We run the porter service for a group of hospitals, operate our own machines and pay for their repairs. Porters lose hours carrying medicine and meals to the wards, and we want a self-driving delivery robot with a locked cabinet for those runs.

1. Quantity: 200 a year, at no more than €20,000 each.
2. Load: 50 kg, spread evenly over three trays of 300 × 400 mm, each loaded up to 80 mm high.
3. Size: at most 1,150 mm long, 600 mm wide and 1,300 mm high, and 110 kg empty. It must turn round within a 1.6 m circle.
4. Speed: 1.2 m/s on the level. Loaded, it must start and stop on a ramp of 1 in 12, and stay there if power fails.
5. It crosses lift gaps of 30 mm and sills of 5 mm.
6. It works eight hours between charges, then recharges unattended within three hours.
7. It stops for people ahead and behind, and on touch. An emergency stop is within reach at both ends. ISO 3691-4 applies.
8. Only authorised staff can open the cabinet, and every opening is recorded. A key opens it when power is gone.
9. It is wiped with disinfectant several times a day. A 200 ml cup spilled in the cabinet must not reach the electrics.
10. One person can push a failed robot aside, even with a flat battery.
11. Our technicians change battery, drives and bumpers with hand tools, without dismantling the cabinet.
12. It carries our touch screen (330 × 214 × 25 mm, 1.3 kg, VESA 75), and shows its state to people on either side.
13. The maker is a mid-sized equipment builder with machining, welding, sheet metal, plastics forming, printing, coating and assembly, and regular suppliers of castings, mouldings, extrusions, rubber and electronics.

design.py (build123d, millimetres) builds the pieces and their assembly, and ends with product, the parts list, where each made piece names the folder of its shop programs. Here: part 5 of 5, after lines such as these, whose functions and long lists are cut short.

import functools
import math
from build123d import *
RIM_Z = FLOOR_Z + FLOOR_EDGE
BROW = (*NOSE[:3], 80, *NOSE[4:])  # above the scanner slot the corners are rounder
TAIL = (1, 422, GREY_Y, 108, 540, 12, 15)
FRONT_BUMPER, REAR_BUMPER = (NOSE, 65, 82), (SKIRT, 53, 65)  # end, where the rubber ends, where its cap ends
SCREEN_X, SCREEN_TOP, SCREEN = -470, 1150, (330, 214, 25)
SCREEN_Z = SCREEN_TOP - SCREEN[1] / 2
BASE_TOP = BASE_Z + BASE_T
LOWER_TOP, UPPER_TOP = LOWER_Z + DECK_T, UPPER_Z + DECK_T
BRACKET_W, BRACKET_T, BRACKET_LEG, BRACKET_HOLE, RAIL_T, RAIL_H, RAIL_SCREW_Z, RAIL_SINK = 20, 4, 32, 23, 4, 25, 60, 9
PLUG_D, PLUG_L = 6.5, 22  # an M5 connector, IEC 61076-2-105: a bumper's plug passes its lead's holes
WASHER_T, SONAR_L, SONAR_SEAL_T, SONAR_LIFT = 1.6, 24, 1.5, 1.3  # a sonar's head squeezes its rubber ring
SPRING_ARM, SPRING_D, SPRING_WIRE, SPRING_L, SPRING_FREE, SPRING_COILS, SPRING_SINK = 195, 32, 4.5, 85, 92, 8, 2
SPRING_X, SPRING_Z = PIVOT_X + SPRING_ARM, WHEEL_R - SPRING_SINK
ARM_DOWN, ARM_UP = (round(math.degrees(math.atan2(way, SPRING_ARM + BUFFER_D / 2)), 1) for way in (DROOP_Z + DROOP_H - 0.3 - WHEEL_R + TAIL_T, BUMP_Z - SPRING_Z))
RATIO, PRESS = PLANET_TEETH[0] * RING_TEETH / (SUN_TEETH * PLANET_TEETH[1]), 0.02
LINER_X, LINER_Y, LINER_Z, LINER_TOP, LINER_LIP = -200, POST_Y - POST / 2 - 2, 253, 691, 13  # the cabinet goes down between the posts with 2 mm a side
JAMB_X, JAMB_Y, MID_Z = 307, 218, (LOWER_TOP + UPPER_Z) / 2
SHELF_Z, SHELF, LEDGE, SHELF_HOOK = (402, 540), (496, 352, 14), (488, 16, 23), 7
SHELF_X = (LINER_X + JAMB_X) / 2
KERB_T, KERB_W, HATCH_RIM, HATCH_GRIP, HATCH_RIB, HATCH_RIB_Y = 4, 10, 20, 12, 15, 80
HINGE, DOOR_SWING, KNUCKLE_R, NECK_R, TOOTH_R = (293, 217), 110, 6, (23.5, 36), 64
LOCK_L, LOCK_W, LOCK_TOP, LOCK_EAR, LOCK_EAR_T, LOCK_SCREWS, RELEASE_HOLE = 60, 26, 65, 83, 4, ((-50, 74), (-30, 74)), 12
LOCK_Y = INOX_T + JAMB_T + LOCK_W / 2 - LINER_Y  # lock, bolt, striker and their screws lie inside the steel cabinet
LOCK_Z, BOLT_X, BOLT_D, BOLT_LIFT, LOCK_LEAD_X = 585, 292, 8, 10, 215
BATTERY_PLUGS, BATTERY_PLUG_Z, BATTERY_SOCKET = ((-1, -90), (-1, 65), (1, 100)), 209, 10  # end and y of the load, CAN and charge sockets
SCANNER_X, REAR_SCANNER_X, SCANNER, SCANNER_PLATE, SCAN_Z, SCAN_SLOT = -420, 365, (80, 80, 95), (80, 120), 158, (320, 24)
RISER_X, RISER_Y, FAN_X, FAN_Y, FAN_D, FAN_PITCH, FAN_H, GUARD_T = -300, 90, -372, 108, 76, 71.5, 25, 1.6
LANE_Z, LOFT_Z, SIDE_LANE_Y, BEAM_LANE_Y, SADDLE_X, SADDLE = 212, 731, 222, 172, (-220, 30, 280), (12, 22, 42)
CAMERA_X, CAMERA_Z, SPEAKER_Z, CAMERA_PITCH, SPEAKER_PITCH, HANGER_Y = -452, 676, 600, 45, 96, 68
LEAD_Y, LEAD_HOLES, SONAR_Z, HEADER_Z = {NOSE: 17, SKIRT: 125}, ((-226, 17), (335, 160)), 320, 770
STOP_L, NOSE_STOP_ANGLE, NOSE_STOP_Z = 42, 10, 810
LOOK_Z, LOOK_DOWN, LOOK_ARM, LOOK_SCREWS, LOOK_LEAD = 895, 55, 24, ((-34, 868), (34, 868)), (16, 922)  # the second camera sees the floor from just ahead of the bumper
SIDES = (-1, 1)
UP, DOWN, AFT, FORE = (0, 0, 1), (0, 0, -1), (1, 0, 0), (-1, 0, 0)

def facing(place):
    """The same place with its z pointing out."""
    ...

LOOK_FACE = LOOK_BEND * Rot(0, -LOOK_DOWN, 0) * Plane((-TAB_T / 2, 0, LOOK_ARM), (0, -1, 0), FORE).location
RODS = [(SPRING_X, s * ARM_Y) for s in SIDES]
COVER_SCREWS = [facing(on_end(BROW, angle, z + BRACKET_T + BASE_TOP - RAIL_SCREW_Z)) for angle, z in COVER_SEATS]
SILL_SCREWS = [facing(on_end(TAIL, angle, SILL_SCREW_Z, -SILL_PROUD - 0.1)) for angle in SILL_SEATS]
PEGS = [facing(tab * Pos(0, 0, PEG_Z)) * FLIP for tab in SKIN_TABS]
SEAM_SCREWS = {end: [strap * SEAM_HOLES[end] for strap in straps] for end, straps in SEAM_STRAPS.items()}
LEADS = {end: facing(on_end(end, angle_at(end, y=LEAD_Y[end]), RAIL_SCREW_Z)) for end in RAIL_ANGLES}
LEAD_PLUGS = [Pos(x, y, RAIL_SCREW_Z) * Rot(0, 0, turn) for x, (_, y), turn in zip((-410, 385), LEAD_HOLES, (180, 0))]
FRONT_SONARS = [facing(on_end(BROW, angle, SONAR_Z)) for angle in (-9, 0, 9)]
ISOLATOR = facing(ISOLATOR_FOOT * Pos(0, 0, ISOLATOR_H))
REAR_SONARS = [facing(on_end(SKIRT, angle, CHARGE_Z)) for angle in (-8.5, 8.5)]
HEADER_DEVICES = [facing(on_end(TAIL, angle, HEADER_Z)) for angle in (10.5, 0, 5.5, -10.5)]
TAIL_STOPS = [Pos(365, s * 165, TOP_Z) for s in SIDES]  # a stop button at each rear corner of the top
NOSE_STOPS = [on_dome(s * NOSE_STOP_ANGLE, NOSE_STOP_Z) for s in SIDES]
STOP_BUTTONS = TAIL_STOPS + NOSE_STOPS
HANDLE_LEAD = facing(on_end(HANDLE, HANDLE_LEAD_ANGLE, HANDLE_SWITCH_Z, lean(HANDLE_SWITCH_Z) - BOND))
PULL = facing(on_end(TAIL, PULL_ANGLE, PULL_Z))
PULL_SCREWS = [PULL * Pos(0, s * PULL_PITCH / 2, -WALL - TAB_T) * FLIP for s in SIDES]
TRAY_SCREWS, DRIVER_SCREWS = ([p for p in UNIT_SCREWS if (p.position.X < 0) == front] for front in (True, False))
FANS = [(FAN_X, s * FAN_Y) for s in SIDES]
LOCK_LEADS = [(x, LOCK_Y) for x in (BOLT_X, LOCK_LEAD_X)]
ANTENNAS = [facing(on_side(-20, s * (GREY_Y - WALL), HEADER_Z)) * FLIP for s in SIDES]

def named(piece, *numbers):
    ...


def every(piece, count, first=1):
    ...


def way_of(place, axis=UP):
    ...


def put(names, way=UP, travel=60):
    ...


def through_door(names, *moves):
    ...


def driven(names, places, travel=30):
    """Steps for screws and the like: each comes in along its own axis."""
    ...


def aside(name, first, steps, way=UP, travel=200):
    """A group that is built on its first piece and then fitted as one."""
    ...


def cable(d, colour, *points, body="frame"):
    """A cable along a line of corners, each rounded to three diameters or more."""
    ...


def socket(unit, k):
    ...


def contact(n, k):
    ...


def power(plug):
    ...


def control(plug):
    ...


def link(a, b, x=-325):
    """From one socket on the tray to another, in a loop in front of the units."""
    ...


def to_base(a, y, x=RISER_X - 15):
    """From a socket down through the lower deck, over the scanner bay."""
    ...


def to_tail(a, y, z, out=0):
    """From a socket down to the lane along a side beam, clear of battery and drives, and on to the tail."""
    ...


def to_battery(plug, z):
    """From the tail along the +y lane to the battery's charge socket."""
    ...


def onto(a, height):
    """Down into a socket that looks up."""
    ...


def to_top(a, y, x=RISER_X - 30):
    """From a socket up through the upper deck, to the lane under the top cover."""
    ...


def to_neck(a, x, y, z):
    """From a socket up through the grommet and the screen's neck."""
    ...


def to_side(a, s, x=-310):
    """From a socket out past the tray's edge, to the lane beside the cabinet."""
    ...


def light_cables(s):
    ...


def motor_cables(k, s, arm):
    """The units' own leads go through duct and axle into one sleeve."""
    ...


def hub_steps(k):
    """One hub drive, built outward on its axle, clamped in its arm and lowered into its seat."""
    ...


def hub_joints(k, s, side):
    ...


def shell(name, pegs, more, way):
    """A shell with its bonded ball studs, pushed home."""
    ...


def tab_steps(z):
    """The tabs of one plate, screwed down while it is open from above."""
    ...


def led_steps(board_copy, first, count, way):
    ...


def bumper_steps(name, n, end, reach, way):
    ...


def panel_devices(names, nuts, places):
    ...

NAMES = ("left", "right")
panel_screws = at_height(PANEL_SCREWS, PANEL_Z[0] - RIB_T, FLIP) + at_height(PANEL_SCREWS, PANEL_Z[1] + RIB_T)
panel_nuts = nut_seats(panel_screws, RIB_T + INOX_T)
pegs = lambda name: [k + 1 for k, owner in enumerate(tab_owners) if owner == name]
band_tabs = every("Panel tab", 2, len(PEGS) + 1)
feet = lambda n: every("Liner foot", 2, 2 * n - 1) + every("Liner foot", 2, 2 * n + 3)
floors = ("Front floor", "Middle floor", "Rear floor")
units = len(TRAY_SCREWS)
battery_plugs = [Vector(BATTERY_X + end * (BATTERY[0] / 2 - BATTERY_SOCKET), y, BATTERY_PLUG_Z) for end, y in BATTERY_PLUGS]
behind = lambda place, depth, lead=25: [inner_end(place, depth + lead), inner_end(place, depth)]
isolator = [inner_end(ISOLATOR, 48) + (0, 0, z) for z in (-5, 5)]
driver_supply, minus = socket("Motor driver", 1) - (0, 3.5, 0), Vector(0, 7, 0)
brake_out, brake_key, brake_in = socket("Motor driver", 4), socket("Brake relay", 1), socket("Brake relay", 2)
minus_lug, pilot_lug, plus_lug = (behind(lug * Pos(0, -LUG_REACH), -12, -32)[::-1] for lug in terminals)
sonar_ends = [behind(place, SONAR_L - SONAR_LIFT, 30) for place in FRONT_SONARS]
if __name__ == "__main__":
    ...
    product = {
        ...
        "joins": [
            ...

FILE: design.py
            *[[name, "Scanner bay-1", "glue"] for name in every("Bay boss", 4) + every("Inlet duct", 2)],
            *[[insert, boss, "press"] for insert, boss in zip(every("Insert", 4), every("Bay boss", 4))],  # heat-set
            *[[name, "Electronics tray-1", "press"] for name in every("Standoff", 12) + every("Tray nut", 2)], *[[name, "Camera hanger-1", "press"] for name in every("Hanger nut", 2)],
            *[join for n, side in enumerate(NAMES, 1) for join in (
                [f"Light ring-{n}", f"White side {side}-1", "glue"], [f"Disc-{n}", f"Light ring-{n}", "glue"], [f"Strip window-{n}", "Nose band-1", "glue"], [f"Strip lens-{n}", f"Strip window-{n}", "glue"],
                [f"Door rib-{n}", "Door skin-1", "glue"], [f"Hinge bush-{n}", f"Door rib-{n}", "press"], [f"Antenna-{n}", f"Grey side {side}-1", "glue"],
                [f"Shelf-{n}", f"Shelf ledge-{2 * n - 1}", "rests"], [f"Shelf-{n}", f"Shelf ledge-{2 * n}", "rests"])],
            *[join for end in ("Front", "Rear") for join in (
                [f"{end} switch-1", f"{end} bumper-1", "glue"], [f"{end} bumper-1", f"{end} rail-1", "snap"], [f"{end} cap-1", f"{end} bumper-1", "glue"], [f"{end} cap-2", f"{end} bumper-1", "glue"])],
            *[[name, other, "glue"] for names, others in ((every("Cover block", 4), ("Top cover-1", "Handle core-1")), (["Top cheek left-1", "Top cheek right-1"], ("Top cover-1", "Top soffit-1")),
                                                          (["Top cover-1", "Top soffit-1", "Handle core-1"], ["Grip liner-1"]), (["Top soffit-1"], ["Top cover-1"])) for name in names for other in others],
            ["Door gasket-1", "Door panel-1", "glue"], ["Battery pad-1", "Battery strap-1", "glue"], ["Pull plate-1", "Door skin-1", "glue"], ["Rear bay-1", "Rear sill-1", "glue"],
            ["Handle switch-1", "Top cover-1", "glue"], ["Drain tube-1", "Lower deck-1", "glue"], ["Door logger-1", "Liner side-2", "glue"], ["Logger magnet-1", "Door panel-1", "glue"],
        ],
        "joints": [
            *hub_joints(0, -1, "left"), *hub_joints(1, 1, "right"),
            {"name": "bolt", "type": "slide", "on": "frame", "moves": "bolt", "at": [BOLT_X, LOCK_Y, LOCK_Z + 15], "axis": UP, "range": [0, BOLT_LIFT]},
            {"name": "door key", "type": "hinge", "on": "frame", "moves": "door key", "at": list(HEADER_DEVICES[3].position), "axis": way_of(HEADER_DEVICES[3], DOWN), "range": [0, 90], "holds_by": "hand"},
            {"name": "door", "type": "hinge", "on": "frame", "moves": "door", "at": [*HINGE, MID_Z], "axis": UP, "range": [0, DOOR_SWING], "after": {"bolt": BOLT_LIFT}, "holds_by": ["Lock bolt-1", "Striker-1"]},
        ],

        "stops": [
            *[{"joint": f"{side} arm", "at": angle, "between": [f"Swing arm-{n}", f"{stop}-{n}"]} for n, side in enumerate(NAMES, 1) for angle, stop in ((ARM_DOWN, "Droop stop"), (ARM_UP, "Bump stop"))],
            *[{"joint": "door", "at": DOOR_SWING, "between": [rib, "Jamb-1"]} for rib in every("Door rib", 2)],
        ],
        "couples": [{"follows": f"{side} rotor", "drive": f"{side} wheel", "ratio": -RATIO, "between": [f"Sun gear-{n}", f"Ring gear-{n}"], "unit": True} for n, side in enumerate(NAMES, 1)],
        "springs": [{"copy": f"Spring-{n}", "from": ["frame", [*rod, SPRING_Z + SPRING_L]], "to": [f"{side} arm", [*rod, SPRING_Z]]} for n, (side, rod) in enumerate(zip(NAMES, RODS), 1)],
        "drives": [
            *[{"joint": f"{side} wheel", "by": [f"Stator-{n}", f"Magnet ring-{n}"], "rated": 11, "peak": 24, "speed": 800, "brake": True} for n, side in enumerate(NAMES, 1)],
            {"joint": "bolt", "by": ["Lock-1", "Lock bolt-1"], "rated": 15, "peak": 20, "speed": 100},
        ],
        "rolls": {"along": FORE, "wheels": [*[[f"{side} wheel", f"Tyre-{n}"] for n, side in enumerate(NAMES, 1)],
                                            *[[f"{side} caster wheel {m}", f"Caster wheel-{2 * k + m}"] for k, side in enumerate(NAMES) for m in (1, 2)]]},
        "tools": [{"on": "Hatch-1", "at": [SHELF_X, 0, MID_Z], "payload_kg": 50}],
        "carries": [{"on": [name], "newtons": 165} for name in ("Hatch-1", "Shelf-1", "Shelf-2")],
        # Rails:
        #   25.6 V, 30 A: battery (own fuse and protection) > isolator > power board; the black lead goes straight to the board.
        #   charging, 29.2 V, 20 A, on 4 mm2: strips > contactor 3 > the battery's own fused charge port. It passes neither isolator nor power board, so the isolator kills every load in the dock too.
        #     The dock feeds the contactor's coil through the middle strip: out of the dock the strips are dead. The battery shuts its port before the robot leaves.
        #   drives, 25.6 V, 18 A (39 A for seconds): 30 A fuse > contactor 1 > contactor 2 > motor driver > one sleeve of leads a wheel (phases, Halls, encoder, brake), through the hollow axle.
        #   25.6 V, a 5 A fuse each, ahead of the contactors: power board > computer (both cameras on its USB); > converter; > safety relay (scanners, contactor coils); > the driver's logic; > standby supply.
        #   12 V, 8 A: converter > screen; > speaker; > control board > lock, two fans, two rings, two strips, five sonars, badge reader; 5 V and 3.3 V are made on the board.
        #   brakes, 24 V, 0.7 A: driver's brake outputs > brake relay at rest > brakes. To push the robot: standby supply > key switch > brake relay (coil and working contacts) > brakes.
        #     That needs neither battery, isolator, contactors nor software, and lasts 90 minutes; the key's second pole has the safety relay keep the torque off.
        # Emergency stop, two channels, latched until the reset button is pressed: four stop buttons in series > safety relay > the driver's safe torque off, and both contactors. The brakes close; computer, CAN and encoders stay on.
        # Protective stop, which ends by itself 2 s after the way is clear: scanners and tape switches > safety relay > the driver's safe stop input. The motors brake on a watched ramp, the contactors stay shut.
        #   The safety relay reads both encoders from the driver, picks the scanners' fields by speed and direction, holds reversing to 0.3 m/s, and lets the robot creep away from a pressed bumper.
        #   The rear field reaches 250 beyond the handle; in the dock it is off, at 0.05 m/s.
        # The lock's door sensor goes to the control board: a door that opens without a badge is logged, and sounds the speaker.
        # CAN: computer > control board > motor driver and battery. RS-485: control board > sonars and badge reader. Each of these six plugs has a TVS array on the control board.
        # The heavy red and black leads, the charger's, the lights' and the phases are single cores; every other cable holds all the cores of its unit
        "cables": [
            cable(6, "red", isolator[0], (RISER_X - 15, -RISER_Y, isolator[0].Z), (RISER_X - 15, -RISER_Y, BATTERY_PLUG_Z), battery_plugs[0]),
            cable(6, "black", *to_base(power("battery") + minus, 7 - RISER_Y)[:-1], (RISER_X - 15, 7 - RISER_Y, BATTERY_PLUG_Z), battery_plugs[0] + minus),
            cable(6, "red", *link(isolator[1], power("battery"), -360)),
            cable(6, "red", *link(power("drives"), contact(0, 0))), cable(6, "red", *link(contact(0, 2), contact(1, 0))),
            *[cable(d, colour, *to_tail(start, y, z), (end.X - 12, end.Y, z - 35), end + (0, 0, 15), end) for d, colour, start, y, z, end in (
                (6, "red", contact(1, 2), 125, 208, driver_supply), (6, "black", power("drives") + minus, 117, 201, driver_supply + minus), (4, "violet", control("driver"), 109, 194, socket("Motor driver", 2)),
                (4, "red", power("logic"), 132, 177, socket("Motor driver", 2)), (5, "yellow", socket("Safety relay", 6), -105, 193, socket("Motor driver", 3)))],
            cable(4, "red", brake_out, brake_out + (0, 0, 22), brake_in + (0, 0, 26), brake_in),
            cable(4, "red", *to_top(socket("Standby supply", 1), 86), (300, 86, LOFT_Z), *behind(HEADER_DEVICES[0], 36)),
            cable(4, "red", *behind(HEADER_DEVICES[0], 36)[::-1], (300, 92, LOFT_Z), (RISER_X - 50, 92, LOFT_Z), (RISER_X - 50, 92, 420),
                  *to_tail(Vector(RISER_X, 92, 420), -132, 187)[2:], brake_key + (0, 0, 35), brake_key),
            cable(5, "black", *behind(HEADER_DEVICES[3], 36, 45)[::-1], (BOLT_X, LOCK_Y, HEADER_Z), (BOLT_X, LOCK_Y, LOCK_Z + LOCK_EAR)),  # the door key's Bowden cable; it goes slack when the solenoid lifts the bolt
            cable(4, "violet", *to_base(control("battery"), RISER_Y - 25)[:-1], (RISER_X - 15, RISER_Y - 25, BATTERY_PLUG_Z), battery_plugs[1]),
            *motor_cables(0, -1, "left arm"), *motor_cables(1, 1, "right arm"),
            cable(5, "red", *plus_lug, *onto(Vector(345, 58, 120), 55)[::-1], *onto(contact(2, 2), 45)),  # under the rear bay, then in a loop onto the contactor
            cable(5, "red", *onto(contact(2, 0), 35)[::-1], *to_battery(battery_plugs[2], 201)),
            cable(5, "black", *minus_lug, (minus_lug[1].X - 10, -10, 112), (minus_lug[1].X - 10, 82, 112), (395, 150, 112), (350, 165, 150), *to_battery(battery_plugs[2] + minus, 194)),
            *[cable(2, colour, *lug, (lug[1].X - 8, 60, z), (380, 78, z), *onto(contact(2, 1), 22)) for colour, lug, z in (("white", pilot_lug, 122), ("black", minus_lug, 125))],
            cable(5, "red", *link(power("computer"), socket("Computer", 0), -335)), cable(5, "red", *link(power("converter"), socket("Converter", 0))),
            cable(5, "red", *link(power("relay"), socket("Safety relay", 0), -340)), cable(5, "yellow", *link(socket("Converter", 1), control("supply"), -345)),
            cable(4, "grey", *link(control("computer"), socket("Computer", 1))), cable(4, "grey", *link(control("relay"), socket("Safety relay", 1))),
            *[cable(4, "yellow", *link(socket("Safety relay", 2), contact(n, 1), -335)) for n in (0, 1)],
            *[cable(5, colour, *to_base(start, 45 * s), (-345, 15 * s, LANE_Z), (SCANNER_X + SCANNER[0] / 2, 15 * s, LANE_Z))
              for s, colour, start in ((1, "yellow", socket("Safety relay", 3)), (-1, "green", socket("Computer", 2)))],
            *[cable(5, colour, *to_tail(start, 140 * s, LANE_Z - 2, 6)[:-1], (295, s * (BEAM_LANE_Y + 6), LANE_Z - 2), (295, 15 * s, LANE_Z), (REAR_SCANNER_X - SCANNER[0] / 2, 15 * s, LANE_Z))
              for s, colour, start in ((1, "yellow", socket("Safety relay", 7)), (-1, "green", socket("Computer", 7)))],
            cable(3, "yellow", *to_base(socket("Safety relay", 4), 36, RISER_X), (*LEAD_HOLES[0], LANE_Z), (*LEAD_HOLES[0], RIM_Z),
                  (-236, 100, 54), (-306, 100, 56), (-316, 17, 59), *behind(facing(LEAD_PLUGS[0]), PLUG_L)),  # these two loops let plug and socket be drawn out through the rails
            cable(3, "yellow", *to_tail(socket("Safety relay", 4), 102, 188), (*LEAD_HOLES[1], 150), (*LEAD_HOLES[1], RIM_Z),
                  (315, 100, 54), (349, 90, 56), *behind(facing(LEAD_PLUGS[1]), PLUG_L, 14)),
            *[cable(3, "yellow", *behind(facing(plug), -PLUG_L, -18)[::-1], *behind(LEADS[end], -RAIL_T, 28)) for plug, end in zip(LEAD_PLUGS, LEADS)],  # the tape switches' own leads
            *[cable(4, "yellow", *to_top(socket("Safety relay", 5), 40 + 5 * s), (320, 40 + 5 * s, LOFT_Z), *behind(button, STOP_L, 110)) for s, button in zip(SIDES, TAIL_STOPS)],
            *[cable(4, "yellow", *to_top(socket("Safety relay", 5), 140 * s), *behind(button, STOP_L)) for s, button in zip(SIDES, NOSE_STOPS)],
            cable(3, "yellow", *to_top(socket("Safety relay", 4), 101, -318), (300, 101, LOFT_Z), (340, 140, 790), *behind(HANDLE_LEAD, 0, 30)),  # the handle's tape switch
            *[cable(3, "black", *to_top(socket("Computer", 3), -40 + 4 * s), (-120, 60 * s, LOFT_Z), (-20, 80 * s, LOFT_Z), *behind(place, -14, -40)) for s, place in zip(SIDES, ANTENNAS)],
            *[cable(d, colour, *to_neck(start, 2, y, SCREEN_Z), (SCREEN_X + SCREEN[2], y, SCREEN_Z)) for d, colour, start, y in ((6, "black", socket("Computer", 4), -2.5), (3, "yellow", socket("Converter", 2), 3.5))],
            cable(4, "black", *to_neck(socket("Computer", 8), -4, 0, LOOK_LEAD[1]), *behind(LOOK_FACE, 0, 17)),
            *[cable(d, colour, start, (-350, start.Y, start.Z), (-400, -20, z), (-430, y, z), (CAMERA_X, y, z)) for d, colour, start, y, z in (
                (4, "black", socket("Computer", 5), 0, CAMERA_Z), (4, "black", socket("Computer", 6), 2, SPEAKER_Z), (3, "yellow", socket("Converter", 3), -3, SPEAKER_Z))],
            *[cable(4, "grey", *to_top(start, 62 + 6 * k), (300, 62 + 6 * k, LOFT_Z), *behind(place, 36))
              for k, (place, start) in enumerate(zip(HEADER_DEVICES, (socket("Safety relay", 8), control("header"), socket("Safety relay", 5))))],
            cable(4, "grey", *to_side(control("lock"), -1, -360), (100, -SIDE_LANE_Y, control("lock").Z), *[(x, y, LINER_TOP + 10) for x, y in ((100, -SIDE_LANE_Y), (100, LOCK_Y), LOCK_LEADS[1])],
                  (*LOCK_LEADS[1], LOCK_Z + 46), (JAMB_X - LOCK_L - 6, LOCK_Y, LOCK_Z + 46)),
            *[cable(2.5, "black", control("fan"), (RISER_X, control("fan").Y, control("fan").Z), *[(x, y, LOWER_TOP + 15) for x, y in ((RISER_X, 0), (RISER_X, at), (FAN_X + 40, at))]) for _, at in FANS],
            *light_cables(-1), *light_cables(1),
            cable(3, "grey", control("front sonars"), *[(x, control("front sonars").Y, z) for x, z in ((-350, control("front sonars").Z), (-350, 300), (-385, 300), (-385, 520), (-420, 520))],
                  *sonar_ends[2]),  # its loop lets the service cover stand beside the robot
            *[cable(3, "grey", *one[::-1], *other) for one, other in zip(sonar_ends, sonar_ends[1:])],
            *[cable(3, "grey", *to_tail(control("rear sonars"), 104.5 * s - 7.5, 182), (345, 155 * s, 135), (395, 100 * s, 130), *behind(place, SONAR_L - SONAR_LIFT, 30)) for s, place in zip(SIDES, REAR_SONARS)],
        ],
        "order": [
            {"put": ["Base plate-1"]}, put(every("Cross rib", 3)), put(every("Caster rib", 2)), put(every("Caster socket", 2)), put(every("Weld nut", 2), DOWN, 20),
            *[step for n in (1, 2) for step in aside(f"beam {n}", f"Side beam-{n}", [put(named("Beam nut", *range(n, 9, 2)), DOWN, 20)])],
            put(every("Saddle", 3), (0, 1, 0), 20), put(every("Saddle", 3, 4), (0, -1, 0), 20), put(every("Lead grommet", 2) + every("Floor grommet", 15) + every("Plug clip", 2), DOWN, 20), put(every("Bumper socket", 2), DOWN, 20),
            put(every("Bumper bracket", 8)), put(every("Foot screw", 8, 5), UP, 20),
            *[step for n in (1, 2) for step in aside(f"seat {n}", f"Pivot seat-{n}", [put(every("Dowel", 2, 2 * n - 1), DOWN, 20)])],
            put(every("Seat screw", 8), DOWN, 30), put(every("Rod nut", 2)), put(every("Droop stop", 2)),
            *hub_steps(0), *hub_steps(1), put(every("Pivot clip", 4), UP, 30), put(every("Spring", 2), UP, 130),
            *[step for n in (1, 2) for step in aside(f"cap {n}", f"Spring cap-{n}", [put(f"Bump stop-{n}", DOWN)], UP, 100)], put(every("Spring rod", 2), UP, 160),
            *aside("charger", "Charge block-1", [put(every("Charge strip", 3), AFT, 20), put(every("Strip screw", 6), FORE, 40),
                                                 *[put(every(piece, 3), FORE, 40) for piece in ("Ring lug", "Terminal washer", "Terminal screw")]]), put(every("Block screw", 2), DOWN, 30),
            put(["Motor driver-1", "Brake relay-1", "Contactor-3"]), put(every("Unit screw", len(DRIVER_SCREWS), units + 1), UP, 20),
            *aside("nose band", "Nose band-1", [step for n, inward in ((1, (0, 1, 0)), (2, (0, -1, 0))) for step in (
                put(band_tabs[n - 1], inward, 40), put(f"Strip window-{n}", inward, 20), put(f"Strip lens-{n}", [-v for v in inward], 20), *led_steps(f"Strip board-{n}", 7 + 2 * n, 2, inward))]),
            put(every("Tab screw", 2, len(PEGS) + 1), UP, 20), *tab_steps(BASE_TOP),
            *aside("bay", "Scanner bay-1", [put(every("Bay boss", 4) + every("Inlet duct", 2)), put(every("Insert", 4), UP, 20)]),
            *aside("lower frame", "Lower deck-1", [put(every("Post", 4)), put(every("Post screw", 4), DOWN, 40), put(every("Sill bracket", 2), DOWN, 30), put(every("Foot screw", 2, 15), DOWN, 20),
                                                   put("Laser scanner-2", DOWN), put(every("Rear scanner screw", 4), UP, 20)]),
            put(every("Deck screw", 8), UP, 20), put(every("Boss screw", 4), UP, 20), put("Drain tube-1", UP, 200), put("Drip tray-1"),
            *tab_steps(LOWER_TOP), put("Isolator bracket-1"), put(every("Foot screw", 2, 13), UP, 20), *panel_devices(["Isolator-1"], ["Button nut-9"], [ISOLATOR]),
            put(every("Fan", 2)), put(every("Fan guard", 2)), put(every("Fan screw", 8), UP, 40),
            put("Battery-1", UP, 200), *aside("strap", "Battery strap-1", [put("Battery pad-1", DOWN, 170)]), put(every("Foot screw", 4), UP, 20),
            *aside("cabinet", "Liner back-1", [
                *[step for n, s in zip((1, 2), SIDES) for step in aside(f"side {n}", f"Liner side-{n}", [
                    put(named("Shelf ledge", n, n + 2), (0, -s, 0)), put(feet(n), (0, s, 0)), put(every("Liner nut", 2, 2 * n - 1), DOWN, 20)], (0, s, 0), 60)],
                put("Floor pan-1", DOWN), put("Liner pan-1"), put("Jamb-1", AFT, 80), put("Lock pad-1", AFT, 80),
                put("Hatch kerb-1", AFT, 520), put("Insulation-1", FORE), put(every("Lock grommet", 2), DOWN, 8),
                put(["Lock-1", "Lock bolt-1"], AFT, 90), through_door(every("Lock screw", 2), [0, 30, 0]), through_door(["Door logger-1"], [0, -20, 0])], UP, 520),
            put(every("Liner screw", 4), UP, 20),
            *aside("electronics", "Electronics tray-1", [
                put(every("Standoff", 12), AFT, 20), put(every("Tray nut", 2), DOWN, 20), put(["Power board-1", "Control board-1"], FORE), put(every("Board screw", 12), FORE, 20),
                put(["Computer-1", "Converter-1", "Safety relay-1", "Standby supply-1", *every("Contactor", 2)], FORE), put(every("Unit screw", units), FORE, 20)], UP, 520), put(every("Tray screw", 2), UP, 20),
            *aside("front scanner", "Scanner plate-1", [put("Laser scanner-1", DOWN), put(every("Scanner screw", 4, 5), UP, 20)], UP, 110),
            put(every("Scanner screw", 4), UP, 20), put(every("Cover bracket", 2), UP, 30), put(every("Bracket screw", 2), UP, 20),
            *aside("upper frame", "Upper deck-1", [
                put(["Grommet-1", "Release grommet-1"], DOWN, 20), put("Screen neck-1"), put(every("Pillar", 4)), put(every("Post screw", 6, 9), DOWN, 40),
                *aside("camera", "Camera hanger-1", [put(every("Hanger nut", 2), DOWN, 20), put(["Depth camera-1", "Speaker-1"], FORE), put(every("Camera screw", 4), AFT, 20)], DOWN, 60),
                put(every("Hanger screw", 2), UP, 20)]),
            put(every("Post screw", 4, 5), UP, 40), put(every("Deck screw", 2, 9), UP, 20), put(every("Liner screw", 4, 5), UP, 20),
            put(every("Cover bracket", 2, 3), UP, 30), put(every("Bracket screw", 2, 3), UP, 20), *tab_steps(UPPER_TOP),
            aside("tub", "Hatch-1", [put("Hatch side-1", (0, -1, 0)), put("Hatch side-2", (0, 1, 0)), put(every("Hatch rib", 2), DOWN)])[0],
            through_door(["@tub"], [0, 0, HATCH_RIB + 2]), through_door(every("Shelf", 2), [0, 0, SHELF_HOOK + 1]),
            {"group": "door", "steps": [
                {"put": ["Door panel-1"]}, *driven(every("Panel nut", 6), panel_nuts, 20), put("Striker plate-1", AFT), put(["Door gasket-1", "Logger magnet-1"], FORE),
                put("Striker-1", FORE), put(every("Striker washer", 2), FORE, 20), put(every("Striker screw", 2), FORE, 20),
                put("Door rib-1", DOWN), put("Door rib-2"), *driven(every("Panel screw", 6), panel_screws, 20), put("Hinge bush-1", DOWN, 20), put("Hinge bush-2", UP, 20),
                *aside("door skin", "Door skin-1", [put("Pull plate-1", way_of(PULL, DOWN)), put("Door pull-1", way_of(PULL)), *driven(every("Pull screw", 2), PULL_SCREWS, 20)], AFT, 140)]},
            {"put": ["@door"], "path": [[2, 0, 0], [0, 2, 0], [200, 0, 0]], "aside": {"Lock bolt-1": [0, 0, BOLT_LIFT]}},
            put(every("Hinge nut", 2), (0, 1, 0), 30), put("Hinge pin-1", DOWN, 40), put("Hinge pin-2", UP, 40),
            *aside("sill", "Rear sill-1", [put("Rear bay-1", FORE), *driven(every("Sonar seal", 2, 4), REAR_SONARS), *panel_devices(every("Sonar", 2, 4), every("Sonar nut", 2, 4), REAR_SONARS)], AFT, 120),
            *driven(every("Cover screw", 2, 5), SILL_SCREWS, 20),
            *[step for k, (s, side) in enumerate(zip(SIDES, NAMES)) for step in (
                *shell(f"Grey side {side}", pegs(f"Grey side {side}"), [put([f"Antenna-{k + 1}", f"Tail strap-{k + 1}"], (0, -s, 0))], (0, s, 0)),
                *shell(f"White side {side}", pegs(f"White side {side}"), [
                    put([f"Light ring-{k + 1}", *every("Nose strap", 2, 2 * k + 1)], (0, -s, 0)), *led_steps(f"Ring board-{k + 1}", 4 * k + 1, 4, (0, -s, 0))], (0, s, 0)),
                put(f"Disc-{k + 1}", (0, s, 0), 30))],
            *shell("Rear header", pegs("Rear header"), [
                put(["Release lock-1", "Release cylinder-1"], way_of(HEADER_DEVICES[3])), *panel_devices(["Key switch-1", "Badge reader-1", "Reset button-1"], every("Button nut", 4), HEADER_DEVICES)], AFT),
            *driven(every("Seam screw", 2, 5), SEAM_SCREWS[TAIL], 20),
            *bumper_steps("Front", 0, *FRONT_BUMPER[:2], FORE), *bumper_steps("Rear", 1, *REAR_BUMPER[:2], AFT),
            *[step for k, name in enumerate(floors) for step in aside(name.lower(), name + "-1", [put(every("Floor boss", 5, 5 * k + 1))], DOWN, 100)],
            *[put([f"Caster stem-{n}", f"Grip ring-{n}", f"Caster body-{n}", *named("Caster wheel", 2 * n - 1, 2 * n), *named("Caster ring", 2 * n - 1, 2 * n)], DOWN, 60) for n in (1, 2)],
            *aside("top", "Top cover-1", [
                *panel_devices(every("Stop button", 4), every("Button nut", 4, 5), STOP_BUTTONS), put("Grip liner-1", UP, 110), put(every("Cover block", 4), DOWN, 200), put("Handle core-1", DOWN, 200),
                put("Top soffit-1", DOWN, 130), put("Top cheek left-1", (0, 1, 0), 30), put("Top cheek right-1", (0, -1, 0), 30), put("Handle switch-1", AFT, 30)], UP, 400),
            put(every("Core screw", 4), UP, 70), put("Top tray-1"), put(every("Tray washer", 4)), put(every("Top screw", 4), UP, 50), put("Neck grommet-1", FORE, 20),
            *aside("floor camera", "Camera bracket-1", [put("Depth camera-2", way_of(LOOK_FACE)), put(every("Camera screw", 2, 5), way_of(LOOK_FACE, DOWN), 20)], FORE, 60),
            put(every("Camera screw", 2, 7), FORE, 20), put("Neck cap-1"), put(every("Neck screw", 2), UP, 30), put("Screen-1", FORE), put(every("Screen screw", 4), AFT, 60), put(every("Neck plug", 4), AFT, 20),
            *aside("front cover", "Front shell-1", [*driven(every("Sonar seal", 3), FRONT_SONARS), *panel_devices(every("Sonar", 3), every("Sonar nut", 3), FRONT_SONARS)], FORE, 90),
            *driven(every("Cover screw", 4), COVER_SCREWS, 20), *driven(every("Seam screw", 4), SEAM_SCREWS[BROW], 20),
        ],
        "show": [
            {"light": True, "seconds": 0.3},
            {"move": {"roll": 900}, "seconds": 2},
            {"move": {"left caster": 70, "right caster": 70, "left wheel": 90, "right wheel": -90}, "seconds": 0.8},
            {"move": {"bolt": BOLT_LIFT, "left caster": 0, "right caster": 0}, "seconds": 0.4},
            {"move": {"door": DOOR_SWING}, "seconds": 1.3},
            {"move": {"door": 0}, "seconds": 1.2},
            {"move": {"bolt": 0}, "seconds": 0.2},
        ],
        # 97 W for electronics and brakes and 40 W to roll laden at 1 m/s: 8 hours take 86% of the 1,280 Wh.
        # In the dock 3 of the 20 A run the electronics, and the shift's 43 Ah are back in 2.5 hours.
        "spec": {"grams": 90000, "size": [1012, 528, SCREEN_TOP], "volts": 25.6, "watts": 137, "run_hours": 8, "mates": [["Screen neck-1", "VESA 75"]]},
    }
